Hi, we want a corded robotic pool cleaner for our home range, sold under our brand and built by our contract maker, 50,000 a year. It's for families with a pool up to 10 x 5 m who are tired of brushing and netting. It should scrub and vacuum the floor and walls in a two-hour cycle, find its own way round, and work down to 5 m, with the electrics to IP68. It sits in chlorinated water and then in full sun. Pump at least 10 m³/h, catch grit down to 0.15 mm, and hold 3 litres of leaves and dirt, up to 1 kg wet. The owner should empty it from above without tools or turning it over, and change worn scrubbing parts at home.

Keep it under 480 mm long, 440 wide and 270 high, and under 7 kg without its cable, because one person has to lift it out. It should dump its water as it comes up, but assume it's still full: 160 N on the handle. People will haul it up by the cable too, so assume the same there. Children are about, so fingers mustn't reach anything that spins fast, open or shut. The shore supply is already chosen: 26 V DC, trips at 8 A, with 15 m of floating two-core cable, 8 mm thick.

The maker has moulding for plastics and rubber, die casting, sheet metal, turning, milling and electronics assembly. It also has regular suppliers for motors, seals, springs, foam, extrusions and woven goods.

---

**What the water and the owner ask for**

At 5 m the water presses with 49 kPa, so everything electrical goes into one sealed box and the rest floods. The hard load comes on the way out: 160 N on the handle or the cable. Under water the robot must weigh little, or it can't hold itself on a wall. I aim for about 6 N net, an estimate to be checked in a tank.

A 250 mm brush at 0.19 m/s sweeps 0.25 × 0.19 × 7,200 s ≈ 340 m² in a cycle. That is nearly seven times a 50 m² floor, which leaves time for overlaps, walls and turns.

**Pump in front, basket behind**

A filter under the body would have to be emptied upside down, so the basket loads from above. A pump over the basket is the obvious layout, but the basket reaches 195 mm above the floor and the pump takes another 114 mm. That makes 309 mm against 270 allowed. The pump therefore stands ahead of the basket, and a shroud turns its jet rearward into a duct in the lid.

Water enters a 150 × 27 mm slot in the basket's floor, lifts a rubber flap and leaves through polyester mesh with 0.1 mm openings. The basket tapers from 224 to 184 mm in width and holds about 3.7 litres, its collar included. Two springs press the collar against the lid's inner shell.

**One motor for tracks and brush**

Four driven wheels would need a separate transmission to the rear. Toothed tracks are that transmission. The gearmotor drives the right front wheel, the right track turns the rear axle, a hexagon shaft crosses over, and the left track turns the left front wheel.

A 13-tooth pinion runs in a 48-tooth ring inside the right front wheel, so 110 rpm becomes 30. A second 13-tooth gear in the same ring turns the brush at 110 rpm. Its tips move at 0.40 m/s, twice the ground speed, and in forward travel they sweep dirt back toward the intake.

The wheel gets 4 N·m rated. The brush takes about 0.5 × 48/13 = 1.8 N·m of it, which leaves 2.2 N·m, or 35 N at the 61 mm pitch radius. Climbing needs about 6 N plus friction. The current limit allows 8.5 N·m. A pinion tooth then carries 8.5 × 13/48 ÷ 0.013 m = 177 N, about 21 MPa in acetal (177 ÷ (14 × 2 × 0.3)). A 608 bearing sits close behind the pinion and takes the side load.

**Turning without a second drive**

With one drive both tracks always run together. A second gearmotor would steer surely, but it adds 540 g inside the sealed box and another rotating seal. Even with the 0.3 kg trim weight left out, that is nearly 3 N more on a wall.

Instead the pump reverses. The basket's flap shuts, a flap in the rear wall opens, and a nozzle blows left and aft. I estimate 1.7 N of thrust, or 1.7 × cos 35° × 0.30 m ≈ 0.4 N·m about the front axle. Gripping tracks resist with about 0.8 N·m, so the drive shuttles to and fro during a turn to make them slip. A gyro ends the turn. This is the boldest choice here.

**The pump**

An 80 W, 24 V motor turns a 70 mm axial impeller at 2,800 rpm. The annulus outside its 36 mm hub is 28 cm², and at a blade pitch of 50 mm the flow without slip is 0.00283 × 0.050 × 46.7 = 6.6 L/s, or 24 m³/h. I expect about 13 m³/h after losses. Both faces of the blades are curved, so they also work in reverse.

**The sealed box**

Box and cover are glass-filled PP. At 5 m the cover carries about 970 N (0.22 × 0.09 m × 49 kPa), which pushes it onto its seal; eight ribs stiffen it. Twelve screws squeeze a 3 mm cord to 2.4 mm. The pump motor's aluminium nose passes the cover on an O-ring, gives heat to the water and holds two lip seals with grease between them. The drive shaft has one lip seal in front of its bearing.

**Materials and processes**

At 50,000 a year nearly every piece earns a mould. The outer covers are ASA for the sun, with 2.5 mm walls. Chassis and side panels are PP, wheels and gears acetal, tracks TPU, flaps EPDM. Moulding asks for 0.5 to 1° of draft on most walls and ribs, and radii in the corners. The hull, front cover and lid part along their lower edges, so the line doesn't cross a visible face.

Three pieces are sawn from extrusion or bar: the PVC brush tube, the 3/8 inch stainless hexagon shaft and the stainless trim weight. Motors, bearings, seals, connectors and screws are bought.

**Cable and electronics**

The cable passes a rubber grommet in the deck, is clamped beneath it, and loops to a screw-collar plug on the box, so the clamp, not the plug, takes a pull. A foam-filled float is closed round it outside. One board limits the pump to 5 A and the drive to 2 A, 7 A together against the 8 A trip. Its three plugs are of different series, so no lead fits the wrong place.

**Assembly and service**

The motor unit is built and closed as one piece, then dropped into the chassis and screwed from below. Hull and front cover follow, then left panel, brush, right panel, gears, cross shaft, and wheels with their tracks. Deck, lid and basket come last. The owner lifts the basket out and opens its hinged floor. The brush skin is a mat whose edges snap into a slot in the tube, so it changes in place.

**Check against the brief**

Four changes that this list asks for aren't in the model yet: its outlet bars still have the wide gaps, no metal carries the cable's pull to the chassis, the trim weight hasn't shrunk, and the pump's aluminium nose is only painted.

- Size: met, about 426 × 391 × 238 mm.
- Mass: met, 6.26 kg.
- 10 × 5 m in two hours: speed is sufficient; coverage is to be tested, since it depends on the turns.
- Finding its way: to be tested. The jet alone can't turn gripping tracks. If the shuttling doesn't free them, the nozzle must give twice the thrust, or a second gearmotor must steer.
- Walls: to be tested, with little margin. The jet presses with about 3.6 N (3.6 kg/s at 1 m/s) and suction inside the skirts with about 6 N (an estimated 0.4 kPa on 156 cm²). At a friction of 0.7 that holds 6.7 N against 6 N, and the closer bars in the outlet will take some of the difference. Should it slip, its net weight must come down, first by a smaller trim weight.
- 5 m and IP68: to be tested; every box gets a leak test.
- 10 m³/h: to be tested with closer bars in the outlet, which cost some flow; 13 expected without them.
- Grit of 0.15 mm: to be tested. The 0.1 mm mesh stops it, but some could leak round the panels.
- 3 litres: met, about 3.7. The 1 kg load on the basket's clasp and hinge is to be tested.
- Emptying from above and changing the brush skin: met, both without tools.
- Dumping water: to be tested. The 35 cm² drain is in the rear wall, which hangs lowest when the robot is lifted by its front handle, but the nozzle over it narrows to about 18 cm² (28 × 65 mm), which sets the pace.
- 160 N on the handle: to be tested; each of its two screws takes 80 N.
- 160 N on the cable: to be tested for a short pull. A lasting pull is missed, because the plastic would creep. Before release, metal must carry that pull to the chassis, at a stress its PP can bear for years, and the trim weight must shrink by the same weight, so that a wall sees none added.
- Fingers: met with the lid shut, where the outlet slots are 6 mm wide and start 100 mm behind the impeller, beyond a finger's reach. Missed with it open: the pump's inlet gaps are about 5 mm, but the outlet's bars leave 10.6 mm, and 15 mm at the two ends. A child's finger can enter there, with the impeller about 50 mm below, so before release the bars must stand closer, with gaps of 5 mm at most, and pass a reach test.
- Supply: met, at most 7 A plus the board's own small draw.
- Sun and chlorine: to be tested over a season. Chlorine attacks acetal, so the gears and wheels are the pieces to watch, with the 304 springs and the pump's aluminium nose. Only paint protects the nose, and pits at its seals would let water into the box, so before release it needs hard anodising or another metal.
- 50,000 a year: not shown yet. The processes suit it, but mould cycles and assembly time must be worked out with the maker.

design.py (build123d, millimetres) builds the pieces and their assembly, and ends with product, the parts list, where each made piece names the folder of its shop programs. Its other words: bodies: what moves as one, the first standing still; joins: how the copies of a body hold; joints: a tree, each at 0 in the pose drawn; holds_by: the pair that keeps a setting, or hand, or load; stops: copies that meet at the end of a range; couples: gears, screws, belts and cables; followers: pushed along until they touch; rolls: how it runs on the floor; springs: their two ends; cables: drawn only; order: each copy with the way it comes from, and how far; show: about six seconds of the product at work; comes_out: pulls right out; along: threaded on before the wire is fixed; limbs: a latch, tab or flap that bends as part of its piece; carries: the load of its use; yearly: how many are made in a year; spec: the ratings, loads, sizes and flows of such a product; turn: leaves its place by turning; drives: what moves each axis. Part 1 of 4:

FILE: design.py
"""Corded, tracked pool cleaner with one driven brush and a top-loading filter basket.

x runs across the robot, y rearward from the front axle, z up from the floor.
Body pieces are drawn where they sit, with the lid shut and the basket seated; round pieces about their own z axis.
"""
from functools import cache
from math import acos, atan2, cos, degrees, hypot, pi, radians, sin, tan

from build123d import *


X, Y, Z = Vector(1, 0, 0), Vector(0, 1, 0), Vector(0, 0, 1)
FAR = 400
WALL = 2.5  # covers
DRAFT = 1.0
RIB_DRAFT = 0.6
CORNER_R, ROOT_R, TIGHT_R = 1.25, 0.8, 0.6  # inside corners between walls; roots of ribs and bosses, and low steps; the same where room is short
SEAM, CLOSE = 0.5, 0.15  # gap between neighbouring covers; that of the joints round the pump's suction

# Screws for plastics: thread, pilot, clearance hole, boss
SMALL, MEDIUM, LARGE = (2.9, 2.3, 3.3, 6.4), (3.5, 2.8, 4.0, 7.4), (4.2, 3.3, 4.7, 8.6)

# Tracks and axles
TRACK_PITCH = 9.4  # as fitted, in the middle of the track's back, about which it bends
TRACK_TEETH, TRACK_BARS, FRONT_TEETH, REAR_TEETH = 101, 50, 41, 25
TRACK_IN, TRACK_WIDTH = 159, 35.5
TRACK_BACK, TREAD_HEIGHT, TOOTH_HEIGHT, TOOTH_LENGTH = 3.5, 3, 5, 25
TRACK_STRETCH = 8  # the loop is moulded, and drawn, that much shorter than its way round the wheels: 20 N of tension in 90 Shore A
FRONT_PITCH_R, REAR_PITCH_R = (n * TRACK_PITCH / (2 * pi) for n in (FRONT_TEETH, REAR_TEETH))
FRONT_R, REAR_R = FRONT_PITCH_R - TRACK_BACK / 2, REAR_PITCH_R - TRACK_BACK / 2
TRACK_LEAN = 0
for _ in range(8):  # the lean of each run, and its length, follow from the tooth count
    TRACK_RUN = (TRACK_TEETH * TRACK_PITCH - FRONT_PITCH_R * (pi + 2 * TRACK_LEAN) - REAR_PITCH_R * (pi - 2 * TRACK_LEAN)) / 2
    TRACK_LEAN = atan2(FRONT_R - REAR_R, TRACK_RUN)
FRONT_AXLE = (0, FRONT_R + TRACK_BACK + TREAD_HEIGHT)
REAR_AXLE = (TRACK_RUN, REAR_R + TRACK_BACK + TREAD_HEIGHT)
LOOP_RUN = TRACK_RUN - TRACK_STRETCH / 2
LOOP_LEAN, LOOP_CENTRES = atan2(FRONT_R - REAR_R, LOOP_RUN), hypot(LOOP_RUN, FRONT_R - REAR_R)

# Wet gears: two pinions run in the ring of the right front wheel
MODULE, PINION_TEETH, RING_TEETH, PRESSURE, SHIFT, BACKLASH = 2, 13, 48, 20, 0.3, 0.4
GEAR_CENTRES = MODULE * (RING_TEETH - PINION_TEETH) / 2
DRIVE_ANGLE, BRUSH_ANGLE = 37.5, 246  # round the front axle, from rearward toward up
DRIVE_AXLE, BRUSH_AXLE = ((GEAR_CENTRES * cos(radians(a)), FRONT_AXLE[1] + GEAR_CENTRES * sin(radians(a))) for a in (DRIVE_ANGLE, BRUSH_ANGLE))
SHAFT_D, SHAFT_FLAT, BRUSH_HEXAGON = 8, 3, 9  # the motors' shafts end in two flats, 3 from the axis
PRESS, KNURL = 0.2, 0.3  # interference of moulded press fits; what a pin's knurl adds to its diameter

# Skin, as level rings: z, half width, front, rear, y of the widest place, fullness in front, fullness behind, bow
DOME = [(70, 180, -42, 325, 165, 4.3, 4.4, 0), (95, 178, -39, 322, 165, 4.3, 4.4, 0), (120, 174, -37, 318, 165, 4.2, 4.4, 0),
        (145, 168, -35, 312, 165, 3.85, 4.4, 0), (170, 159, -32, 304, 165, 3.3, 4.4, 0), (195, 147, -20, 293, 160, 2.95, 4.3, 0),
        (220, 124, -2, 279, 148, 2.9, 4.1, 0), (245, 95, 20, 260, 140, 2.9, 3.9, 0)]
HULL = [(110, 165, -60, 311, 150, 4.2, 6.2, 0), (135, 163, -58, 309, 150, 4.2, 6.1, 0), (160, 160, -56, 305, 150, 4.2, 5.7, 0),
        (185, 153, -54, 298, 150, 4.2, 4.6, 0), (210, 143, -52, 289, 150, 4.2, 3.8, 0)]
# The hand recess, 25 mm clear of the handle: z, half width, y of its back, bow of its back
RECESS = [(98, 50, -38, 2), (107, 72, -37, 4), (118, 84, -34, 6), (130, 90, -28, 7), (140, 93, -16, 7), (148, 95, 0, 5),
          (155, 96.5, 15, 2), (162.5, 98.5, 30, 0), (173, 101, 39.5, 0), (188, 105, 43, 0), (207, 109, 45, 0), (232, 113, 48, 0)]
# The crowned top: y, height in the middle, height at CROWN_HALF to each side
CROWN_HALF = 110
CROWN = [(-50, 128, 120), (-25, 165, 157), (0, 192, 185), (25, 209, 203), (50, 221, 216), (83, 230, 226), (130, 237, 232),
         (190, 238, 231), (250, 230, 222), (335, 206, 197)]
# Where front cover and lid end below: y, z
BELT_LINE = [(-60, 80), (-25, 86), (-16, 103), (-3, 124), (17, 140), (62, 159), (105, 176), (140, 187), (240, 187), (300, 192)]
HULL_HEM, HULL_FRONT = [(17, 138.5), (190, 121), (218, 119), (280, 146.5), (315, 146.5)], 24
FENDER_PLAN = [(145, 22), (158, 22), (186, 36, 5), (189, 130, 14), (162, 188), (145, 188)]
FENDER_SECTIONS = [(17, 193, 3), (125, 195, 15), (190, 167, 14)]  # y, x of its tip, rise
LID_SEAM = ((83, 227), (105, 176))  # the slanted joint between front cover and lid
GATE_FLATS = (-40.1, 307.2)  # y of two small flats at the hem, on which front cover and hull are fed
LID_LAP, LAP_DROP, LID_REBATE = 14, 2.0, 22  # the lid's edge is rebated, and laps over a step in front cover and deck
LAND_Z, LAND_RISE, LAND_GROOVE = 194, 7, 5  # the hull's raised, grooved land under the lid

# Deck
DECK_PLAN = [(0, -1), (60, 1), (83, 7), (84, 17), (106, 33), (108, 120)]
DECK_REAR, DECK_SEAM, DECK_GROOVE_X = 103, 0.25, 51
DECK_SCREW, DECK_TAB_Z = (101, 95), 213
DECK_FOOT, DECK_FOOT_Z, DECK_SHELF, DECK_TONGUE = (45, 6), 140, 1, (10, 22)
LATCH_BED = [(24, 199.5), (75, 213.3), (120, 214.5)]  # floor of the latch recess
LATCH_BED_PLAN, PAD_HALF, PAD_FRONT = [(60, 25), (64.6, 70), (64.8, 92.5, 3)], 41, 75
HOOK_X, HOOK_WIDTH = 31, 7
GROMMET_AT, GROMMET_D, GROMMET_NECK, CABLE_D = (88, 64), 34, 22, 8

# Carrying handle
HANDLE_PLAN = [(0, -11), (85, -9.5, 16), (116, -27), (116, 35), (86, 19.5, 45), (0, 18)]
HANDLE_HEM = [(-30, 152), (-10, 173.5), (36, 192)]
HANDLE_HALF, HANDLE_ROUND, HANDLE_SCREW, HANDLE_SEAT = 106.6, 3.5, (93, 6), 177
HANDLE_RIBS, HANDLE_VENT_X = (-1.5, HANDLE_SCREW[1]), 27

# Lid
HINGE, HINGE_X, HINGE_PIN, HINGE_R, HEEL_REACH, HEM_SWING = (292, 197), 60, 4, 5.5, 14.2, 6.5
HINGE_LUG, HINGE_FORK, HINGE_GAP = ((HINGE_X - half, HINGE_X + half) for half in (2.6, 6, 2.4))  # x of a lug on the hull, and of the lid's fork round it
LID_RIBS = (HINGE_X - 4.2, HINGE_X + 4.2)
LID_RIB_LINE = [(120, 234), (139, 222), (205, 210), (258, 204), (286, 195)]  # their lower edge
LID_OPEN, LID_STOP, LATCH_OPEN = 82, 100, 22
LATCH_PIVOT, LATCH_PIN, LATCH_HALF = (79, 222), 3, 61
LATCH_SPRING_AT, LATCH_SPRING_D, LATCH_SPRING_WIRE, LATCH_SPRING_LENGTH, LATCH_SPRING_FREE = (54.5, 83.4, 218.4), 3, 0.3, 5.8, 7.5
LATCH_CHEEKS = ((45, 48), (61, 64))
LID_NOSE = 75
SHELL_Z, SHELL_PLAN = 195, [(112, 109, 22), (94, 256, 20)]
LID_SCREWS, WELL_D, WELL_DEPTH = [(65, 139), (65, 202)], 10, 3.5
DUCT_HALF, DUCT_FRONT, DUCT_ROOF_END, DUCT_REAR = 48, 103.5, 190, 250
DUCT_Z, DUCT_WALL, JET_GAP = SHELL_Z + WALL, 2.2, 0.4
OUTLET_HALF, OUTLET_Y, OUTLET_PITCH, OUTLET_SLOT, OUTLETS = 52, 196, 9, 6, 6
LID_TAB = (139.5, 142, 128, 144)  # x and y of the tabs that enter the hull

# Chassis
TUB_WALL, TUB_HALF, TUB_Z, TUB_TOP, TUB_REAR = 3, 128, 16, 148, 278
FLOOR_Z, FLANGE_Z = TUB_Z + TUB_WALL, TUB_TOP - TUB_WALL
TUNNEL_R, NOSE_Y, NOSE_Z = 38, -17, 92
SLOPE_Y, SLOPE_RISE = 250, 28
COVER_SCREWS, HULL_SCREWS = [(139, 49, TUB_TOP), (138.5, 86, 166)], [(138, 170, 170), (HINGE_X, 287, 168)]  # where the bosses stand
BAY_PLAN = [(146, -80), (146, 116), (117, 116), (111.8, 264, 12)]  # the hull's opening for the basket
INTAKE_Y, INTAKE_HALF, INTAKE_TOP = 177, 75, 44
CHIMNEY = (82, INTAKE_Y - 19, INTAKE_Y + 26)  # half width, front and rear of the basket's inlet
SPRING_X, SPRING_D, SPRING_WIRE, SPRING_LENGTH, SPRING_FREE = 92.5, 12, 0.8, 10.8, 16
POST_TOP, PLUNGER_HEAD, PLUNGER_TRAVEL, PLUNGER_WINDOW = 25.8, 3.9, 4, (2.5, 3.7, -1.5, 1.5)
SKIRT_Y, SKIRT_SIZE, SKIRT_DEPTH = 180, (106, 36.8), 9  # two skirts frame the intake: their middle, half width and half length
SKIRT_PLUGS, PLUG_HOLE = [(0, 37), (48, 37), (-48, 37), (96, 37), (-96, 37), (105, 9), (-105, 9)], 4
REAR_RIB_X, LOCATE = 45, 0.1  # the ribs behind the basket; radial play of a boss in its collar
SLOT = 1.2  # collars and screw holes far from the drive's neck are that much longer than wide, for the scatter of shrinkage

# Drain and steering nozzle. The pump, run backward, shuts the basket's flap and blows out of the drain, 35 degrees aft of leftward.
# Meanwhile the drive reverses, so that the tracks slip while the jet swings the tail round
DRAIN_X, DRAIN_Z, DRAIN_WINDOW, DRAIN_WINDOWS = -REAR_RIB_X, 91, (16, 27.5), (-30, -11, 11, 30)
FLAP_HINGE, FLAP_LENGTH, FLAP_HALF, DRAIN_PLUGS, FLAP_OPEN = -89, 86, 31.5, (-24, -8, 8, 24), 18
NOZZLE_PLAN, NOZZLE_HALF = [(-94, 283.5), (-3, 316), (-0.5, 280), (18, 298)], 32.5  # inside: both ends of its back, both ends of its lip
NOZZLE_SCREWS, NOZZLE_SEAT = [(-30, DRAIN_Z - 40), (-30, DRAIN_Z + 40)], 290

# Side panels and what they carry
PANEL_X, PANEL_IN = 157, 157 - TUB_WALL
PANEL_FRONT_R, PANEL_REAR_R, PANEL_RIM = 57, 34, (150.5, 132)
PANEL_SCREWS, COLLAR_HEIGHT = [(38, 55), (3, 100), (150, 86), (228.5, 72)], 3.5  # y, z
HOLDER_X, HOLDER_EYE, HOLDER_BOSS, HOLDER_SCREWS = 132, 17, 7.8, [(-18.5, 54.5), (-12, 85)]
WHEEL_X, WHEEL_WEB, WHEEL_FACE = 158.5, (26, 29), 34
STUB_D, STUB_BORE, STUB_LENGTH, BUSH_D, PLAY = 21, 16, 23, 26, 0.3
STUB_RIB = [(1.5, -1), (2, 21), (32, 21), (44, 11), (95, 11), (140, -1)]  # its edge: behind the axle, depth from the panel
REAR_HUB_D, REAR_BUSH_D, REAR_BUSH_LENGTH, HEXAGON = 17, 22, 16, 9.525
PINION_X, PINION_WIDTH, PINION_WEB = 159.5, 14, 2.5
SHAFT_END = PINION_X + PINION_WIDTH - PINION_WEB
WHEEL_RIM, BARB_Z, CAP_FOOT, CAP_TOP, CAP_HUB = 2.6, WHEEL_FACE - 2.1, WHEEL_WEB[1] + 0.6, 36.9, 24  # the caps snap behind barbs in the rims
DISC_DEPTH = WHEEL_X + WHEEL_WEB[1] + PLAY - PANEL_X - STUB_LENGTH
CROSS_HALF, CROSS_THREAD, CROSS_DRILLED = WHEEL_X + WHEEL_WEB[0], 12, 15
WAVE_WASHER = 0.5  # DIN 137, pressed flat

# Brush
BRUSH_HALF, BRUSH_R, FIN_ROWS, FIN_TONGUES, FIN, SLIT = 125, 34.7, 16, 19, 1.3, 1.0
TUBE_D, TUBE_WALL, SKIN_WALL = 40, 2, 2
JOURNAL_D, BRUSH_BUSH_D, BRUSH_BUSH_LENGTH = 13, 17, 15
IDLE_JOURNAL, DRIVE_JOURNAL = 23, PINION_X - PLAY - BRUSH_HALF
TUBE_CHANNEL = (5.9, 13.4)  # half width and inner radius of the channel that takes the skin's edges, and that the plugs drive
TUBE_SLOT = [(2.3, 21), (2.3, 19.6), (4.2, 16.6), (4.2, 15.1)]  # half of the dovetail slot in it: half width, radius
SKIN_BEAD, SKIN_SEAM = [(2.3, 21), (2.3, 19.6), (4.2, 16.6), (2.8, 15.4), (0.8, 15.4), (0.8, 21)], 180 / FIN_ROWS
END_FLOAT, BRUSH_FLANGE, FLOOD_HOLE = 1.2, 1.4, 5  # play at each end of the brush; its bushings' flange; holes that flood its tube

# Motor unit
BOX_WALL, BOX_ROUND, BOX_HALF, BOX_Z, BOX_RIM, BOX_FRONT, BOX_REAR = 3, 1.5, 110, 28, 112.6, 2.4, 93
LUG_Z, LUG_HEIGHT, EAR_ROOT, COVER_Z, COVER_TOP, SEAL_CORD = 110, 12, 6, 115, 118, 3
BOX_SCREWS = [*((x, y) for x in (-95, -48, 0, 48, 95) for y in (BOX_FRONT - 6, BOX_REAR + 6)), (-BOX_HALF - 6, 60), (BOX_HALF + 6, 60)]
BOX_FEET, COVER_RIBS, RIB_REACH = [(86, 42), (86, 80)], (-98, -82, -66, -49, 0, 49, 82, 98), 2
GEARMOTOR_X, GEARMOTOR_D, GEARMOTOR_LENGTH, FOOT_Z, FOOT_SCREWS = -105.8, 42, 78, 84, [(-97, 56), (-77, 56)]
PUMP_Y, PUMP_D, PUMP_LENGTH, PUMP_EAR, PILOT_D = 61, 52, 80, 34, 12
SEAT_D, BEARING_WIDTH, LIP_SEAL_WIDTH = 22, 7, 6  # 608 bearings and shaft seals 8 x 22 x 6
NECK_D, NECK_END = 27.4, PANEL_X  # carries the drive shaft's outer bearing, and is piloted in the right side panel
NECK_BEARING = NECK_END - 0.5 - LIP_SEAL_WIDTH - BEARING_WIDTH
NOSE_D, NOSE_RING, NOSE_SEALS = 36, 3.6, (0.5, 8)  # the pump motor's wet nose: its spigot, and the heights of its O-ring and its seals
FOOT_D, WEIGHT_HOLE, WEIGHT_SIZE = 9, 15, (76.2, 66, 7.938)  # flat bar 3 x 5/16 inch
IMPELLER_Z, IMPELLER_R, IMPELLER_HUB, IMPELLER_HEIGHT, BLADES, BLADE_SWEEP, BLADE_RISE = 130, 35, 36, 17, 4, 76, 10.5
RING_Z, RING_LIP, RING_TOP, RING_SCREW, SHROUD_R = 134.5, 2.4, 149, 49, 41.5
BLADE_FOOT, BLADE_THICK, BLADE_EDGE, GUARD_FINS, GUARD_Z = 3.5, 2, 0.7, 36, 121.3
SHROUD_Z, SHROUD_WALL, HOOD_Y = RING_Z + WALL, 2.2, 96.6
DRIVE_SHAFT = SHAFT_END + GEARMOTOR_X
PUMP_BEARINGS, PUMP_SHAFT = (-9, -PUMP_LENGTH + 2), IMPELLER_Z + IMPELLER_HEIGHT - 3 - COVER_Z
SOCKET_AT, PLUG_Z, PLUG_REACH = (64, 28), 22, 26
BOARD_AT, BOARD_SIZE, BOARD_CORNER, BOARD_THICK, BOARD_HOLES = (69, 61, 40), (68, 50), 5, 1.6, (29.5, 20.5)
# The board's plugs are of three series, so that no lead fits another's place: x, y, pitch, wire. JST VH and NV bear 10 A, XH 3 A
TERMINALS = {"supply": (13, -19, 3.96, 1.8), "drive": (-13, -19, 2.5, 1.6), "pump": (-14, 19, 5, 1.8)}

# Basket
BASKET_PLAN, BASKET_LIFT = [(112, 108, 6), (92, 253, 6)], 79
BASKET_Z, FRAME_Z, FRAME_TOP, RIM_Z, COLLAR_TOP = 30, 40, 169, 175, SHELL_Z - 0.2
FRAME_ROOM = [(94, 110.4), (94, 124), (107.4, 124), (91.7, 237.5), (77, 237.5), (77, 250.6)]
COLLAR_PLAN, BASKET_WALL = [(101, 120, 5), (80, 253, 5)], 2.2
RIM_SCREWS = [(103, 116), (85, 245.2)]
PANEL_Z, PANEL_HEIGHT, PANEL_THICK, MESH, MESH_CORNER = 42.6, 129.8, 3, 0.3, 2
PANEL_HALVES = {"front": 92.5, "rear": 75.5, "side": 55.3}
MESH_PLACE = Location((0, 0, (PANEL_THICK - MESH) / 2))
BAIL_Z, BAIL_HEIGHT, BAIL_WIDTH, BAIL_THICK, BAIL_WEB, BAIL_CORNER, BAIL_FOOT = 184.5, 103, 19, 8.5, 3, 12, 32
BAIL_PIN, BAIL_PIVOT = 6, (-3.5, BAIL_Z - 3.5)  # off the middle of the foot, so that the folded grip clears the collar
BAIL_SPAN = (COLLAR_PLAN[0][1] - 0.5, COLLAR_PLAN[1][1] + 0.5)
FLOOR_HINGE, FLOOR_LUG, FLOOR_EAR, FLOOR_PIN = (257, 40), (76, 82), (82.4, 86), 3
CHIMNEY_TOP, INLET_FLAP, FLAP_PLUG_Y, FLAP_PLUGS = 56, 2, 196, (-55, 0, 55)
CLASP_HALF, CLASP_Z, CLASP_Y = 9, 60, (BASKET_PLAN[0][1] - 2.1, BASKET_PLAN[0][1] + 0.1)

# Cable fittings
SLEEVE_D, CLAMP_SCREW, CLAMP_HEIGHT, CLAMP_GRIP, CLAMP_DROP = 11.4, 10, 7.5, 17, 4.7
FLOAT_LENGTH, FLOAT_D, FLOAT_WALL, FLOAT_PINS, FLOAT_VENTS, FLOAT_HOLE_X = 118, 68, 2.2, (22, 22), (14, 50), 50
FLOAT_AT, FLOAT_HEADING, FLOAT_TILT, FLOAT_ROLL = (288.5, 209, 37.7), 83, 19, -28


# ---------------------------------------------------------------- shapes that many pieces share

def outline(points, r=0):
    """A flat face through points (x, y) or (x, y, corner radius), looking up."""
    if sum(a[0] * b[1] - a[1] * b[0] for a, b in zip(points, [*points[1:], points[0]])) < 0:
        points = points[::-1]
    corners = []
    for before, here, after in zip([points[-1], *points], points, [*points[1:], points[0]]):
        p, radius = Vector(*here[:2]), here[2] if len(here) > 2 else r
        u, v = (Vector(*before[:2]) - p).normalized(), (Vector(*after[:2]) - p).normalized()
        half = acos(max(-1, min(1, u.dot(v)))) / 2
        if radius and half < 1.56:
            back = radius / tan(half)
            corners.append((p + u * back, p + (u + v).normalized() * (radius / sin(half) - radius), p + v * back))
        else:
            corners.append((p,))
    edges = []
    for corner, following in zip(corners, [*corners[1:], corners[0]]):
        if len(corner) > 1:
            edges.append(Edge.make_three_point_arc(*corner))
        if (corner[-1] - following[0]).length > 1e-6:
            edges.append(Edge.make_line(corner[-1], following[0]))
    return Face(Wire(edges))


def mirrored(half):
    """The points of a half outline, and those of the other side."""
    return [*half, *((-p[0], *p[1:]) for p in half[::-1] if p[0])]


def grown(points, by):
    """The same polygon with each side moved out by that much."""
    turn = 1 if sum(a[0] * b[1] - a[1] * b[0] for a, b in zip(points, [*points[1:], points[0]])) > 0 else -1
    out = []
    for before, here, after in zip([points[-1], *points], points, [*points[1:], points[0]]):
        p = Vector(*here[:2])
        u, v = (p - Vector(*before[:2])).normalized(), (Vector(*after[:2]) - p).normalized()
        m, n = u.cross(Z) * turn, v.cross(Z) * turn
        q = p + (m + n) * (by / (1 + m.dot(n)))
        convex = 1 if u.cross(v).Z * turn > 0 else -1
        out.append((q.X, q.Y, *(max(r + by * convex, 0.4) if r else 0 for r in here[2:])))
    return out


def prism(face, start, end, draft=0, plane=Plane.XY):
    """A face pulled from one level of a plane to another, narrowing on its way by the draft."""
    solid = Solid.extrude(face.moved(Location((0, 0, start))), Z * (end - start))
    if draft:
        sides = [f for f in solid.faces() if abs(f.normal_at().Z) < 0.5]
        solid = solid.draft(sides, Plane((0, 0, start), z_dir=Z * (end - start)), draft)
    return solid.moved(plane.location)


def block(x0, x1, y0, y1, z0, z1, draft=0, r=0):
    """A block that stands on z0 and narrows toward z1."""
    return prism(outline([(x0, y0), (x1, y0), (x1, y1), (x0, y1)], r), z0, z1, draft)


def across(profile, x0=-FAR, x1=FAR, draft=0):
    """A side profile (y, z) pulled across the robot."""
    return prism(outline(profile), x0, x1, draft, Plane.YZ)


def along(profile, y0, y1, draft=0):
    """A front profile (x, z) pulled along the robot."""
    return prism(outline(profile), -y0, -y1, draft, Plane.XZ)


def under(line, lift=0):
    """All that lies below a side line (y, z)."""
    points = [(y, z + lift) for y, z in line]
    return across([(-FAR, points[0][1]), *points, (FAR, points[-1][1]), (FAR, -50), (-FAR, -50)])


def peg(at, d, length, way=Z, draft=RIB_DRAFT):
    """A round boss, or the core pin of a hole: d across where it starts, narrowing by the draft."""
    plane = Plane(at, z_dir=way)
    if not draft:
        return Solid.make_cylinder(d / 2, length, plane)
    return Solid.make_cone(d / 2, d / 2 - length * tan(radians(draft)), length, plane)


def pilot(at, screw, depth, way=Z):
    """The cored hole in which a screw forms its thread."""
    return peg(Vector(at) - Vector(way) * 0.01, screw[1] + 0.15, depth, way)


def lead_in(at, d, way=Z, size=0.5):
    """The chamfer at the mouth of a bore that runs along way."""
    return peg(Vector(at) - Vector(way) * 0.01, d + 2 * size, 2 * size, way, 45)


def turned(profile):
    """A profile (r, z) turned about z."""
    return Solid.revolve(outline(profile).moved(Plane.XZ.location), 360, Axis.Z)


def pair(*solids):
    """These, and their like on the other side of the robot."""
    return [*solids, *(s.mirror(Plane.YZ) for s in solids)]


def sides(places):
    return [(side * x, *rest) for x, *rest in places for side in (1, -1)]


def around(solid, count, first=0):
    return [solid.rotate(Axis.Z, first + 360 * k / count) for k in range(count)]


def one(shape):
    solids = shape.solids()
    return solids[0] if len(solids) == 1 else Compound(solids)


def common(first, *others):
    for other in others:
        first = one(first.intersect(other))
    return first


def less(first, *others):
    return one(first.cut(*others))


def fused(first, *others):
    return one(first.fuse(*others))


def cut(*solids):
    add(list(solids), mode=Mode.SUBTRACT)


def keep(solid):
    add(solid, mode=Mode.INTERSECT)


def inside_corners(shape, where, least=45):
    """The edges at which two faces meet in an inside corner of at least that angle; where picks them by x, y and z of their middle, alike on both sides."""
    beside, found = {}, []
    for face in shape.faces():
        for edge in face.edges():
            beside.setdefault(edge, []).append(face)
    for edge, (face, *others) in beside.items():
        if others and edge.length > 1 and where(abs((p := edge @ 0.5).X), p.Y, p.Z):
            m, n = face.normal_at(p), others[0].normal_at(p)
            if m.get_angle(n) > least and m.cross(n).dot(edge % 0.5) < 0:
                found.append(edge)
    return found


def faired(rows, steps):
    """The rows, and more between them on a smooth curve."""
    ends = [[2 * a - b for a, b in zip(*rows[:2])], *rows, [2 * b - a for a, b in zip(*rows[-2:])]]
    between = [[b + t * (c - a) / 2 + t ** 2 * (2 * a - 5 * b + 4 * c - d) / 2 + t ** 3 * (3 * b - a - 3 * c + d) / 2 for a, b, c, d in zip(*ends[k:k + 4])]
               for k in range(len(rows) - 1) for t in (i / steps for i in range(steps))]
    return [*between, rows[-1]]


def skin(rows, inset=0.0, count=40):
    """A smooth body lofted through level rings, with its surface moved in by inset."""
    grid = []
    for z, half, front, rear, widest, full_front, full_rear, bow in faired(rows, max(3, 20 // (len(rows) - 1))):
        ring = []
        for k in range(count):
            c, s = sin(2 * pi * k / count), -cos(2 * pi * k / count)
            n = full_rear if s > 0 else full_front
            r = (abs(c) ** n + abs(s) ** n) ** (-1 / n)
            ring.append(Vector(half * r * c, widest + r * s * (rear - widest if s > 0 else widest - front) + bow * (r * c) ** 2, z))
        grid.append(ring)
    wires = []
    for i, ring in enumerate(grid):
        points = []
        for k, p in enumerate(ring):
            normal = (ring[(k + 1) % count] - ring[k - 1]).cross(grid[min(i + 1, len(grid) - 1)][k] - grid[max(i - 1, 0)][k]).normalized()
            level = Vector(normal.X, normal.Y, 0)
            past = abs(inset) / 4 * ((i == len(grid) - 1) - (i == 0))
            points.append(p - level * (inset / level.dot(level)) + Z * past)
        wires.append(Wire([Edge.make_spline(points, periodic=True, parameters=list(range(count + 1)))]))
    return Solid.make_loft(wires)


@cache
def dome(inset=0.0):
    return skin(DOME, inset)


@cache
def hull_skin(inset=0.0):
    return skin(HULL, inset)


@cache
def recess(inset=0.0):
    """The hand recess; inset moves its surface into the cover."""
    rows = [(z, half, -130, back, back - 40, 4, 6, bow) for z, half, back, bow in RECESS]
    rows[0] = (rows[0][0] - 0.75 * inset, *rows[0][1:])
    return skin(rows, -inset, 48)


@cache
def crown(inset=0.0):
    """All that lies under the crowned top."""
    reach, rows, wires = 1.7 + inset / 100, faired(CROWN, 3), []
    for k, (y, middle, side) in enumerate(rows):
        before, after = rows[max(k - 1, 0)], rows[min(k + 1, len(rows) - 1)]
        low = [z - inset * hypot(1, (after[i] - before[i]) / (after[0] - before[0])) for i, z in ((1, middle), (2, side))]
        edge, x, base = low[0] - (low[0] - low[1]) * reach ** 2, CROWN_HALF * reach, -20 - inset
        y += inset / 4 * ((k == len(rows) - 1) - (k == 0))
        wires.append(Wire([Edge.make_bezier((-x, y, edge), (0, y, 2 * low[0] - edge), (x, y, edge)),
                           *Wire.make_polygon([(x, y, edge), (x, y, base), (-x, y, base), (-x, y, edge)], close=False).edges()]))
    return Solid.make_loft(wires)


@cache
def body(inset=0.0):
    return common(dome(inset), crown(inset))


def crown_at(x, y, inset=0.0):
    """The point of the top over (x, y), and the way that it looks."""
    point, normal = max(crown(inset).find_intersection_points(Axis((x, y, 0), Z)), key=lambda hit: hit[0].Z)
    return point, normal if normal.Z > 0 else -normal


def ahead_of_lid(lap=0.0):
    """All that lies ahead of the lid's front edge, or of a line that much further back."""
    (y0, z0), (y1, z1) = LID_SEAM
    lean = (y1 - y0) / (z0 - z1)
    return across([(-FAR, 0), (y0 + lap + lean * z0, 0), (y0 + lap + lean * (z0 - 260), 260), (-FAR, 260)])


# ---------------------------------------------------------------- covers

def deck_opening(by=0.0):
    return prism(outline(grown(mirrored(DECK_PLAN), by)), 100, 250)


@cache
def front_body(inset=0.0):
    """Front cover and deck as one body, with the step that the lid laps over."""
    lead = 3 * inset / WALL
    nose = common(less(body(inset), recess(inset)), ahead_of_lid(-lead))
    lap = less(common(body(inset + LAP_DROP), ahead_of_lid(LID_LAP + 30)), ahead_of_lid(-lead - 6))
    return fused(nose, lap)


def handle_posts(inset=0.0):
    return [peg((x, y, HANDLE_SEAT - inset), 15 - 2 * inset, 40, -Z, -2) for x, y in sides([HANDLE_SCREW])]


def make_front_cover():
    with BuildPart() as cover:
        add(front_body())
        add(handle_posts())
        fillet(inside_corners(cover.part, lambda x, y, z: abs(y - HANDLE_SCREW[1]) < 10), ROOT_R)
        cut(front_body(WALL))
        cut(*handle_posts(WALL))
        cut(*[common(post, front_body(WALL - 0.2)) for post in handle_posts(-0.3)])
        keep(ahead_of_lid(LID_LAP))
        cut(deck_opening(), under(BELT_LINE))
        cut(block(-100, 100, -60, GATE_FLATS[0], 70, 100))
        # Radii behind the edge of the hand recess, in the step under the lid, and in the posts
        fillet(inside_corners(cover.part, lambda x, y, z: y < 20 and (x > HANDLE_HALF or x > 60 and z < DECK_FOOT_Z)), CORNER_R)
        fillet(inside_corners(cover.part, lambda x, y, z: y > LID_NOSE or abs(z - HANDLE_SEAT + WALL) < 0.1), ROOT_R)
        # Bosses for the screws from the chassis flange
        add([common(peg(foot, LARGE[3], 50, Z, -RIB_DRAFT), dome(WALL / 2)) for foot in sides(COVER_SCREWS)])
        cut(*[common(pilot(foot, LARGE, 45), dome(WALL - 0.3)) for foot in sides(COVER_SCREWS)])
        cut(*[peg((x, y, HANDLE_SEAT - 4), MEDIUM[2], 5, draft=0) for x, y in sides([HANDLE_SCREW])])
        # Tabs that carry the deck; webs tie them to the cover's sides, and take the cable's pull
        x, y = DECK_SCREW
        edge = DECK_PLAN[-1][0]
        upright = common(block(edge - 1, edge + 2.9, y - 5.6, y + 4.8, DECK_TAB_Z - 3.6, 230, -RIB_DRAFT), body(LAP_DROP + WALL / 2), ahead_of_lid(LID_LAP))
        add(pair(less(upright, deck_opening())))
        add(pair(block(x - 5, edge + 1, y - 4.4, y + 2.9, DECK_TAB_Z, DECK_TAB_Z - 3.4)))
        add(pair(peg((x, y, DECK_TAB_Z), MEDIUM[3], 12, -Z)))
        web = common(block(x + 2.4, 145, y - 1.1, y + 1.1, DECK_TAB_Z - 12, 230, -RIB_DRAFT), body(LAP_DROP + WALL / 2))
        add(pair(less(web, block(0, edge + 1, y - 2, y + 2, DECK_TAB_Z - 1, 240))))
        fillet(inside_corners(cover.part, lambda x, y, z: x > edge + 10 and abs(y - DECK_SCREW[1]) < 2), ROOT_R)
        cut(*pair(pilot((x, y, DECK_TAB_Z), MEDIUM, 13, -Z)))
        x, y = DECK_FOOT
        add(pair(less(block(x - 1.4, x + 1.4, -12, y + 3, 152, DECK_FOOT_Z - 4, RIB_DRAFT), recess(WALL / 2), block(0, 60, DECK_SHELF, 30, DECK_FOOT_Z, 170, -4))))
    return cover.part


def latch_bed(inset=0.0):
    """The recess for the latch, round the stepped pad."""
    pit = less(prism(outline(grown(mirrored(LATCH_BED_PLAN), inset)), 195, 240, -2), under(LATCH_BED, -1.03 * inset))
    steps = [(PAD_FRONT, 200), (PAD_FRONT + 0.6, 218.6, 1.6), (PAD_FRONT + 3.2, 219), (PAD_FRONT + 3.5, 224.6, 2.5), (110, 236), (110, 200)]
    pad = common(block(-PAD_HALF + inset, PAD_HALF - inset, PAD_FRONT + 0.3 + inset, 130, 205, 240, 3, 6 - inset), across(grown(steps, -inset)))
    return less(pit, pad)


def deck_wells(inset=0.0):
    x, y = DECK_SCREW
    return pair(peg((x, y, DECK_TAB_Z + WALL - inset), 8 + 2 * inset * 0.8, 25, Z, -DRAFT))


def deck_body(inset=0.0):
    return less(less(front_body(inset), latch_bed(inset)), *deck_wells(inset))


def hook_slots():
    return pair(block(HOOK_X - 4.3, HOOK_X + 4.3, 53, 66, 200, 216))


def make_deck():
    with BuildPart() as deck:
        add(common(deck_body(), deck_opening(-DECK_SEAM)))
        cut(deck_body(WALL))
        keep(prism(outline(mirrored([(0, -10), (130, -10), (130, DECK_REAR), (92, DECK_REAR), (84, 98), (0, 98)])), 90, 260))
        # Radii under the edges of both recesses, round the latch's bed, and in the steps
        fillet(inside_corners(deck.part, lambda x, y, z: 45 < y < 50 or 66 < x < 90 and y < 83 or 40 < x < 70 and y > 85 and z > 224), ROOT_R)
        fillet(inside_corners(deck.part, lambda x, y, z: x > 45 and 205 < z < 215 or x < 1 and z > 215 or x > 80 and 83 < y < 85), ROOT_R)
        # Slots for the latch's hooks, a ringed dimple between them, and two grooves in the rear edge
        cut(*hook_slots(), less(less(peg((0, 53, 200), 6, 20, draft=0), peg((0, 53, 200), 3, 20, draft=0)), under(LATCH_BED, -0.6)))
        cut(*pair(peg(crown_at(DECK_GROOVE_X, 89, LAP_DROP - 0.9)[0], 4.4, 12, (0, 1, 0.19), 0)))
        cut(peg((*GROMMET_AT, 200), GROMMET_NECK + 1, 30, draft=0))
        x, y = DECK_SCREW
        cut(*pair(peg((x, y, DECK_TAB_Z - 1), MEDIUM[2], 5, draft=0)))
        # Ribs carry the recess's rear wall on to the screws, and with it the cable's pull; one more passes the grommet, over its clamp's screws
        add(pair(common(block(66.4, x - 4.6, y - 2.2, y - 0.2, DECK_TAB_Z + 0.3, 235, -RIB_DRAFT), body(LAP_DROP + WALL / 2))))
        rib = common(block(x + 0.8, x + 2.8, 30, y - 4.8, 200, 235, -RIB_DRAFT), front_body(WALL / 2))
        add(less(rib, under([(30, 201.5), (81, 217), (y - 7, DECK_TAB_Z + 0.3)])))
        # Radii round the pad, and at the roots of the ribs
        fillet(inside_corners(deck.part, lambda x, y, z: x < PAD_HALF and (y > PAD_FRONT and z < 215 or x > PAD_HALF - 2)), TIGHT_R)
        fillet(inside_corners(deck.part, lambda x, y, z: x > DECK_SCREW[0] and y < 88 and z > 209 or 70 < x < 90 and 90 < y < 94), TIGHT_R)
        # Tongues under the cover's edge hold the front down when the cable is pulled, and feet stand on the cover's shelves
        root = common(across([(-1, 143.5), (-1, 146), (4.4, 149), (4.4, 146)], *DECK_TONGUE), deck_opening(-DECK_SEAM))
        add(pair(across([(-4.5, 140.4), (-4.5, 142.4), (4.4, 147), (4.4, 145)], *DECK_TONGUE), root))
        x, y = DECK_FOOT
        add(pair(less(block(x - 4, x + 4, y - 1, y + 1, DECK_FOOT_Z, 160, -RIB_DRAFT), recess(WALL / 2))))
    return deck.part


def make_handle():
    plan = mirrored(HANDLE_PLAN)
    with BuildPart() as handle:
        add(common(prism(outline(plan), 135, 220, DRAFT), crown()))
        top = faces().filter_by(GeomType.BSPLINE).sort_by(SortBy.AREA)[-1]
        fillet([edge for edge in top.edges() if abs(edge.center().X) < 112], HANDLE_ROUND)
        room = common(prism(outline(grown(plan, -WALL)), 135, 220, 1.1 * DRAFT), crown(WALL + 0.5))
        ribs = [block(-HANDLE_SCREW[0], HANDLE_SCREW[0], y - 0.9, y + 0.9, 170, 200, -RIB_DRAFT) for y in HANDLE_RIBS]
        cut(less(room, *ribs), under(HANDLE_HEM))
        fillet(inside_corners(handle.part, lambda x, y, z: x < HANDLE_HALF, 40), ROOT_R)
        for x, y in sides([HANDLE_SCREW]):
            add(common(peg((x, y, HANDLE_SEAT), MEDIUM[3], 30, Z, -RIB_DRAFT), crown(WALL / 2)))
        keep(recess(-SEAM))
        keep(block(-HANDLE_HALF, HANDLE_HALF, -50, 60, 140, 230))
        cut(*[peg((x, y, HANDLE_SEAT), 15.8, 30, -Z, -2) for x, y in sides([HANDLE_SCREW])])
        cut(*[pilot((x, y, HANDLE_SEAT), MEDIUM, 11.8) for x, y in sides([HANDLE_SCREW])])
        # Two slots in the crest let the air out
        cut(*pair(block(HANDLE_VENT_X - 3, HANDLE_VENT_X + 3, 9.4, 13, 192, 215, -DRAFT, 1)))
    return handle.part


def land_line(lift=0.0):
    return under([(y, min(z + LAND_RISE, LAND_Z)) for y, z in BELT_LINE[5:8]], lift)


def fender(inset=0.0):
    """The wing over a track, which sweeps up into the hull's side; the room under it has a radius along its lip."""
    (y0, z0), (y1, z1) = HULL_HEM[:2]
    wires = []
    for y, reach, rise in FENDER_SECTIONS:
        z = z0 + (z1 - z0) * (y - y0) / (y1 - y0)
        root, tip = (152 - inset, y, z + 4 + 1.5 * rise - inset), (reach, y, z + 2.4 - 1.1 * inset)
        sweep_up = Edge.make_bezier(root, (152 + (reach - 152) / 3 - inset, y, z + 4 - inset), tip)
        wires.append(Wire([sweep_up, *Wire.make_polygon([tip, (reach, y, 105), (root[0], y, 105), root], close=False).edges()]))
    wing = common(Solid.make_loft(wires), prism(outline(grown(FENDER_PLAN, -inset)), 112 - inset / 2, 170, DRAFT))
    if inset < WALL:
        return wing
    top = wing.faces().filter_by(lambda face: face.normal_at().Z > 0.5).sort_by(SortBy.AREA)[-1]
    return wing.fillet(ROOT_R, [edge for edge in top.edges() if (edge @ 0.5).X > FENDER_PLAN[1][0]])


@cache
def hull_body(inset=0.0):
    belt = BELT_LINE if inset < WALL else BELT_LINE[:5] + BELT_LINE[6:]  # the ledge under the front cover is flat below
    skirt = common(fused(hull_skin(inset), *pair(fender(inset))), under(belt, -CLOSE - inset * 1.05))
    land = common(block(-FAR, FAR, 120 + inset, 286 - inset, 165, 200, 3), land_line(-inset), dome(3.4 + inset))
    return fused(skirt, land)


def land_grooves():
    """Fine grooves that fan out from the basket's opening."""
    edge = outline(grown(mirrored([*BAY_PLAN[2:3], (*BAY_PLAN[3][:2], 22)]), 0)).outer_wire()
    spots = [edge.position_at(s, PositionMode.LENGTH) for s in range(0, int(edge.length), LAND_GROOVE)]
    grooves = []
    for here, ahead in zip(spots, spots[1:]):
        if min(here.X, ahead.X) > 40 and here.Y > 148:
            out = (ahead - here).cross(Z).normalized()
            out = out if out.dot(here - Vector(0, INTAKE_Y)) > 0 else -out
            length = 0.8 * ((dome(3.4).find_intersection_points(Axis(here + Z * LAND_Z, out))[-1][0] - here - Z * LAND_Z).length) - 3
            grooves.append(block(0.5, min(length, 28), -0.6, 0.6, -0.3, 1).moved(Plane(here + Z * LAND_Z, out, Z).location))
    return pair(*grooves)


def bay_opening():
    return prism(outline(mirrored(BAY_PLAN)), 100, 220)


def make_upper_hull():
    with BuildPart() as hull:
        add(hull_body())
        cut(hull_body(WALL))
        cut(under(HULL_HEM))
        # A lip stiffens the edge of the basket's opening
        lip = less(prism(outline(grown(mirrored(BAY_PLAN), 2.2)), LAND_Z - 2, LAND_Z - 11, DRAFT), prism(outline(mirrored(BAY_PLAN)), LAND_Z - WALL, LAND_Z - 12, -DRAFT))
        add(less(lip, block(-FAR, FAR, -FAR, 143, 200, 170, -DRAFT)))
        cut(bay_opening(), block(-FAR, FAR, -FAR, HULL_FRONT, 100, 200), block(-100, 100, GATE_FLATS[1], 330, 130, 160))
        # Radii in the steps of the land, and where the fenders sweep up into the side
        fillet(inside_corners(hull.part, lambda x, y, z: z > TUB_TOP), CORNER_R)
        fillet(inside_corners(hull.part, lambda x, y, z: x < 166 and 80 < y < 140 and z < TUB_TOP, 30), WALL)
        # Finger dents under the lid's edge
        dent = across([(104, 200), (116, 161, 4), (184, 176, 4), (196, 200)], 140, 175)
        cut(*pair(less(dent, hull_skin(0.9))))
        x0, x1, y0, y1 = LID_TAB
        cut(*pair(block(x0 - 0.6, x1 + 0.6, y0 - 2.5, y1 + 2.5, 180, 200)), *land_grooves())
        # Bosses for the screws from the chassis flange; webs tie the rear ones to the hinge lugs
        add([common(peg(foot, LARGE[3], 40, Z, -RIB_DRAFT), hull_body(WALL / 2)) for foot in sides(HULL_SCREWS)])
        fillet(inside_corners(hull.part, lambda x, y, z: any(hypot(x - a, y - b) < LARGE[3] and c < z < LAND_Z - 2 for a, b, c in HULL_SCREWS)), ROOT_R)
        x, y, z = HULL_SCREWS[1]
        add(pair(common(block(x - 0.8, x + 0.8, y + 3, 320, z + 0.5, 200, -RIB_DRAFT), hull_body(WALL / 2))))
        cut(*[common(pilot(foot, LARGE, 35), hull_body(WALL - 0.3)) for foot in sides(HULL_SCREWS)])
        # A groove in which the lid's hem swings, and hinge lugs, on whose heels the open lid lies
        (y, z), hem = HINGE, HULL_HEM[-1][1]
        cut(peg((-100, y, z), 2 * HEM_SWING, 200, X, 0))
        lug = [(y - HINGE_R - 0.5, hem), (y - HINGE_R, z + HINGE_R, HINGE_R - 0.1), (y + HINGE_R, z + HINGE_R, 3.4), (y + HINGE_R + 0.2, z + 2),
               (y + HEEL_REACH, z + 14), (y + HEEL_REACH + 0.6, hem)]
        open_lid = common(body().rotate(Axis((0, y, z), X), -LID_STOP), block(50, 70, y + HINGE_R + 0.3, 320, z, 220))
        add(pair(less(less(common(across(lug), block(*HINGE_LUG, 250, 330, hem, 215, RIB_DRAFT)), hull_body(WALL / 2)), open_lid)))
        fillet(inside_corners(hull.part, lambda x, y, z: abs(x - HINGE_X) < 3 and y > HINGE[0] + 2 and 170 < z < 186), ROOT_R)
        cut(peg((-80, y, z), HINGE_PIN + 0.3, 160, X, 0))
    return hull.part


def lid_front():
    """What the lid leaves free in front: it reaches further forward between the latch's pivots."""
    return less(ahead_of_lid(SEAM), prism(outline(mirrored([(LATCH_CHEEKS[1][1] + 0.6, LID_NOSE), (LATCH_CHEEKS[1][1] + 0.9, 120)])), 215, 250))


def lid_outlets():
    """Louvres over the end of the duct."""
    slots = []
    for k in range(OUTLETS):
        y = OUTLET_Y + k * OUTLET_PITCH
        slots += pair(prism(outline([(1.5, y + 4), (OUTLET_HALF, y), (OUTLET_HALF, y + OUTLET_SLOT), (1.5, y + 4 + OUTLET_SLOT)], 1.5), 215, 245))
    return slots


def hinge_notch():
    return block(*HINGE_GAP, HINGE[0] - 11, 320, 180, HINGE[1] + 7.5)


def hinge_lane():
    """The lid's hem is relieved where the hinge pins go in."""
    return across([(HINGE[0] - 2.3, 180), (320, 180), (320, 215), (HINGE[0] - 2.9, 215)], HINGE_FORK[1], 200)


def latch_cradle():
    """The room for one of the latch's arms, open at the top, with a window below."""
    (y, z), x0, x1 = LATCH_PIVOT, LATCH_CHEEKS[0][1], LATCH_CHEEKS[1][0]
    return fused(block(x0, x1, y - 12, y + 6.9, z - 3.6, z + 14, -RIB_DRAFT, TIGHT_R), block(x0 + 0.3, x1 - 0.3, y - 4, y + 2.6, z - 8, z))

def make_lid():
    with BuildPart() as lid:
        add(body())
        cut(body(WALL))
        cut(under(BELT_LINE))
        cut(lid_front())
        fillet(inside_corners(lid.part, lambda x, y, z: y > DUCT_FRONT, 20), WALL)
        cut(common(body(LAP_DROP - CLOSE), ahead_of_lid(LID_REBATE)))
        cut(*lid_outlets())
        inside = body(WALL / 2)
        # Ribs from the hinges to the screw bosses, and a baffle over the duct that keeps the exhaust from the suction side
        ribs = [block(x - 0.7, x + 0.7, 110, LID_RIB_LINE[-1][0], 194, 245, -RIB_DRAFT) for x in LID_RIBS]
        add(pair(*[common(less(rib, under(LID_RIB_LINE)), inside) for rib in ribs]))
        add(common(less(block(-DUCT_HALF, DUCT_HALF, 109.5, 110.8, 219, 240, -RIB_DRAFT), duct_body(-CLOSE)), inside))
        seat = SHELL_Z + WELL_DEPTH + 2 * WALL
        for x, y in sides(LID_SCREWS):
            add(common(peg((x, y, seat), LARGE[3] - 0.6, 45, Z, -RIB_DRAFT), inside))
        fillet(inside_corners(lid.part, lambda x, y, z: x < OUTLET_HALF + 20 and DUCT_FRONT + 5 < y < LID_RIB_LINE[-1][0] - 1 and (z > 231 or y > 230)), ROOT_R)
        cut(*[pilot((x, y, seat), LARGE, 28) for x, y in sides(LID_SCREWS)])
        y0, y1 = LID_TAB[2:]
        chamfered = across([(y0 - 1, 215), (y0 - 1, 189), (y0 + 5, 184), (y1 - 1.5, 184), (y1 + 1, 186.5), (y1 + 1, 215)])
        add(pair(common(block(*LID_TAB, 183, 210, -RIB_DRAFT), chamfered, inside)))
        # Brackets for the latch
        y, z = LATCH_PIVOT
        bracket = across([(y - 8, z - 6, 1), (y + 9.2, z - 6, 1), (y + 9.5, z + 10), (y - 3.8, z + 10), (y - 4.4, z + 2), (y - 8, z - 1)])
        add(pair(common(bracket, block(LATCH_CHEEKS[0][0], LATCH_CHEEKS[1][1], 60, 100, z - 7, z + 12, -RIB_DRAFT), inside)))
        cut(*pair(latch_cradle()))
        add(pair(peg(LATCH_SPRING_AT, 2, 1.2)))
        cut(peg((-70, y, z), LATCH_PIN + 0.05, 140, X, 0))
        # Forks for the hinges
        y, z = HINGE
        fork = [(y - 13.8, z + 19), (y - 5, z - HINGE_R, 4), (y + HINGE_R, z - HINGE_R, HINGE_R - 0.1), (y + HINGE_R - 0.2, z + 4, 4), (y - 11.6, z + 16)]
        cut(*pair(hinge_lane()))
        add(pair(across(fork, HINGE_FORK[0], HINGE_GAP[0]), across(fork, HINGE_GAP[1], HINGE_FORK[1])))
        cut(*pair(hinge_notch(), peg((HINGE_FORK[0], y, z), HINGE_PIN + 0.05, 13, X, 0)))
    return lid.part


def shell_body(inset=0.0):
    """The lid's inner shell as a solid, with its screw wells."""
    tray = prism(outline(grown(mirrored(SHELL_PLAN), -inset)), SHELL_Z + inset, 245, -2)
    tray = tray.fillet(3.5 - inset, tray.faces().sort_by(Axis.Z)[0].edges())
    wells = [peg((x, y, SHELL_Z - 1), WELL_D + 2 * inset, WELL_DEPTH + 1 + inset, Z, 2) for x, y in sides(LID_SCREWS)]
    return less(tray, *wells)


def shell_mouth():
    return block(-DUCT_HALF - 0.6, DUCT_HALF + 0.6, 95, 113.5, DUCT_Z, 250, -3, 4)


def shell_slots():
    """Where the lid's ribs pass the rear wall."""
    return pair(*[block(x - 1.15, x + 1.15, 250, 262, 203.4, 240, -3) for x in LID_RIBS])


def make_lid_shell():
    with BuildPart() as shell:
        add(shell_body())
        cut(shell_body(WALL))
        keep(body(WALL + CLOSE))
        cut(shell_mouth(), *shell_slots())
        # A tongue carries the duct's floor forward to the shroud
        add(block(-DUCT_HALF - 0.4, DUCT_HALF + 0.4, DUCT_FRONT, 113.4, DUCT_Z, SHELL_Z, DRAFT))
        # Two grooves, and a curved lip that dips into the basket's collar
        cut(*pair(block(44.5, 47.5, 134, 214, SHELL_Z - 0.1, SHELL_Z + 1, 20, 1.2)), peg((0, 176, SHELL_Z), 6, 0.8, Z, 20))
        lip = less(peg((0, 322, SHELL_Z + 1), 224, 12, -Z, 6), peg((0, 322, SHELL_Z + 1), 216, 12, -Z, -4))
        add(common(lip, along([(-56, SHELL_Z + 2), (-56, SHELL_Z), (0, SHELL_Z - 16, 110), (56, SHELL_Z), (56, SHELL_Z + 2)], 200, 240)))
        fillet(inside_corners(shell.part, lambda x, y, z: DUCT_FRONT + 20 < y < DUCT_REAR - 10, 80), ROOT_R)
        cut(*[peg((x, y, SHELL_Z), LARGE[2], 10, draft=0) for x, y in sides(LID_SCREWS)])
    return shell.part


def duct_body(inset=0.0, front=DUCT_FRONT, rear=DUCT_REAR):
    half = DUCT_HALF - inset
    arch = [(half, DUCT_Z - abs(inset)), (half - 0.6, 218.5 - inset, 6 - inset), (0, 226 - inset, 200 - inset)]
    return along(mirrored(arch), front, rear)


def duct_caps(inset=0.0):
    """Cups that sit on the inner shell's wells and are clamped by the lid's screws."""
    top = SHELL_Z + WELL_DEPTH + 2 * WALL
    return [peg((x, y, DUCT_Z - inset), WELL_D + 10.4 - 2 * inset, top - DUCT_Z, Z, 2) for x, y in sides(LID_SCREWS)]


def make_lid_duct():
    with BuildPart() as duct:
        add(duct_body())
        add([block(-65, 65, y - 7, y + 7, DUCT_Z, DUCT_Z + DUCT_WALL) for _, y in LID_SCREWS])
        add(duct_caps())
        add(common(duct_body(-1.4), block(-60, 60, DUCT_FRONT + 0.1, DUCT_FRONT + 2.8, DUCT_Z, 235, RIB_DRAFT)))
        cut(duct_body(DUCT_WALL, 90, 260), *duct_caps(WALL))
        cut(*[lead_in((x, y, DUCT_Z), WELL_D + 2 * WALL + 0.2, size=0.7) for x, y in sides(LID_SCREWS)])
        cut(block(-DUCT_HALF + 2.6, DUCT_HALF - 2.6, DUCT_ROOF_END, 260, 205, 240, DRAFT))
        cut(*[peg((x, y, DUCT_Z), LARGE[2], 10, draft=0) for x, y in sides(LID_SCREWS)])
    return duct.part


def make_latch():
    (y, z), x0, x1 = LATCH_PIVOT, LATCH_CHEEKS[0][1] + 0.3, LATCH_CHEEKS[1][0] - 0.3
    with BuildPart() as latch:
        add(across([(47, 218.6, 1), (47, 221.2, 1), (72.5, 227), (72.5, 224.4)], -LATCH_HALF, LATCH_HALF))
        keep(block(-LATCH_HALF + 0.1, LATCH_HALF - 0.1, 46.9, 80, 210, 235, 0, 4))
        lip = less(block(0.4 - LATCH_HALF, LATCH_HALF - 0.4, 47.6, 69, 230, 215, RIB_DRAFT, 3.6), block(2 - LATCH_HALF, LATCH_HALF - 2, 49.2, 80, 230, 214, -RIB_DRAFT, 2))
        add(common(lip, across([(47, 217.4), (47, 219.5), (72.5, 225.3), (72.5, 223.2)])))
        add([common(block(-58, 58, rib, rib + 1.6, low, 228, -DRAFT), under([(47, 220), (72.5, 226)])) for rib, low in ((57, 218.5), (62.5, 219.7))])
        # Arms: a top plate on two knuckles; a spring under its tail keeps them down on the bracket's front bar
        add(pair(across([(72, 224.3), (72, 226.8), (y + 3.4, z + 6, 4), (y + 5.9, z + 3), (y + 5.9, z + 2.2), (y + 2.8, z + 2.2), (y + 1.5, z + 3.2)], x0, x1)))
        knuckle = [(70, 225), (70.2, z - 3.6), (y - 4.2, z - 3.6), (y + 3.4, z - 3.2, 3), (y + 4.6, z + 2.6), (y + 1, z + 4.5)]
        add(pair(*[common(across(knuckle), block(x, x + 3.2, 60, 100, z + 5, z - 5, DRAFT)) for x in (x0, x1 - 3.2)]))
        cut(peg((-70, y, z), LATCH_PIN + 0.25, 140, X, 0))
        add(pair(peg(Vector(LATCH_SPRING_AT) + Z * LATCH_SPRING_LENGTH, 2, 1, -Z)))
        # Hooks: a ramp leads them into the deck's slots; a pull on the lid draws their catching faces further in
        hook = [(61.4, 223), (62, 202), (65, 202), (67.7, 206.7), (65.2, 208.6), (65.2, 224)]
        add(pair(common(across(hook), block(HOOK_X - HOOK_WIDTH / 2, HOOK_X + HOOK_WIDTH / 2, 50, 80, 226, 200, RIB_DRAFT))))
    return latch.part


# ---------------------------------------------------------------- chassis

def tub_body(inset=0.0):
    """The chassis as a solid: a tunnel for the brush in front, a slope behind."""
    (y, z), r = BRUSH_AXLE, TUNNEL_R + inset
    top, lean = TUB_TOP + inset, tan(radians(DRAFT))
    profile = [(-60 - inset, top), (-60 - inset, NOSE_Z + inset), (NOSE_Y + inset, NOSE_Z + inset), (NOSE_Y + inset + 0.7, z), (y + r, z),
               (y + r + 0.4, TUB_Z + inset),
               (SLOPE_Y - 0.41 * inset, TUB_Z + inset), (SLOPE_Y + 60, TUB_Z + 60 + 1.41 * inset), (SLOPE_Y + 60, top)]
    half, rear = TUB_HALF - inset, TUB_REAR - inset - SLOPE_RISE * lean
    plan = prism(outline(mirrored([(half, -70), (half, rear, 30 - inset)])), TUB_Z - 1, top + 1, -DRAFT)
    return less(common(across(profile), plan), peg((-FAR, y, z), 2 * r, 2 * FAR, X, 0))


def tub_side(z):
    """x of the chassis's outer side at a height."""
    return TUB_HALF + (z - TUB_Z + 1) * tan(radians(DRAFT))


def tub_rear(z):
    """y of the chassis's rear face at a height."""
    return TUB_REAR + (z - TUB_Z + 1 - SLOPE_RISE) * tan(radians(DRAFT))


def intake_body(inset=0.0):
    """The wide mouth, on which the basket stands, and the spigot that enters the basket's chimney."""
    (half, front, rear), by = CHIMNEY, BASKET_WALL + CLOSE + min(inset, 2.4)
    mouth = block(inset - half - 3, half + 3 - inset, front - 3 + inset, rear + 2 - inset, TUB_Z + 1 - inset, BASKET_Z - inset, 3, 5 - inset)
    spigot = block(by - half, half - by, front + by, rear - by, BASKET_Z - 4, INTAKE_TOP + inset, DRAFT, 2)
    return fused(mouth, spigot if inset else spigot.chamfer(1, None, spigot.faces().sort_by(Axis.Z)[-1].edges()))


def drain_openings():
    """The grille in the rear wall, and the holes for its flap's plugs."""
    (width, height), start = DRAIN_WINDOW, TUB_REAR + 3
    window = along([(-width / 2, -height / 2, 2), (width / 2, -height / 2, 2), (width / 2, height / 2, 2), (-width / 2, height / 2, 2)], start, start - 6.4, DRAFT)
    return [*(window.moved(Location((DRAIN_X + x, 0, DRAIN_Z + way * (height / 2 + 1.5)))) for x in DRAIN_WINDOWS for way in (1, -1)),
            *(peg((FLAP_HINGE, start, DRAIN_Z + z), PLUG_HOLE, 6.4, -Y, 0) for z in DRAIN_PLUGS)]


def skirt_holes():
    return [(x, SKIRT_Y + way * y) for x, y in SKIRT_PLUGS for way in (1, -1)]


def oval(at, d, length, way, draft, stretch):
    """A peg that is drawn out into a slot by a vector across it."""
    if not stretch.length:
        return peg(at, d, length, way, draft)
    half = stretch.length / 2
    return prism(round_both((-half, 0), (half, 0), d / 2, d / 2), 0, length, draft, Plane(at, x_dir=stretch, z_dir=way))


def collar(at, bore, way, stretch=Vector()):
    """Locates a boss of that diameter, which enters against way."""
    bore, height = bore + 2 * LOCATE, COLLAR_HEIGHT
    return less(oval(at - way * 0.1, bore + 4.2, height + 0.1, way, RIB_DRAFT, stretch), oval(at - way, bore - 0.02, height + 2, way, -RIB_DRAFT, stretch),
                oval(at + way * (height + 0.01), bore + 1, 1, -way, 45, stretch))


def nose_trim(inset):
    return less(block(-200, 200, -90, 60, 74, 170), dome(inset))


def pillars(inset=0.0):
    """On the flange, as solids; their tops are as thick as the chassis."""
    return [peg((x, y, FLANGE_Z), 14 - 2 * inset, z - FLANGE_Z - TUB_WALL * inset / 2.2, Z, DRAFT) for x, y, z in sides(COVER_SCREWS + HULL_SCREWS) if z > TUB_TOP]


def neck_slot():
    (y, z), half = DRIVE_AXLE, NECK_D / 2 + 0.7
    return across([(y - half, z - half, half - 0.3), (y + half, z - half, half - 0.3), (y + half + 0.8, TUB_TOP + 5), (y - half - 0.8, TUB_TOP + 5)], -170, -120)
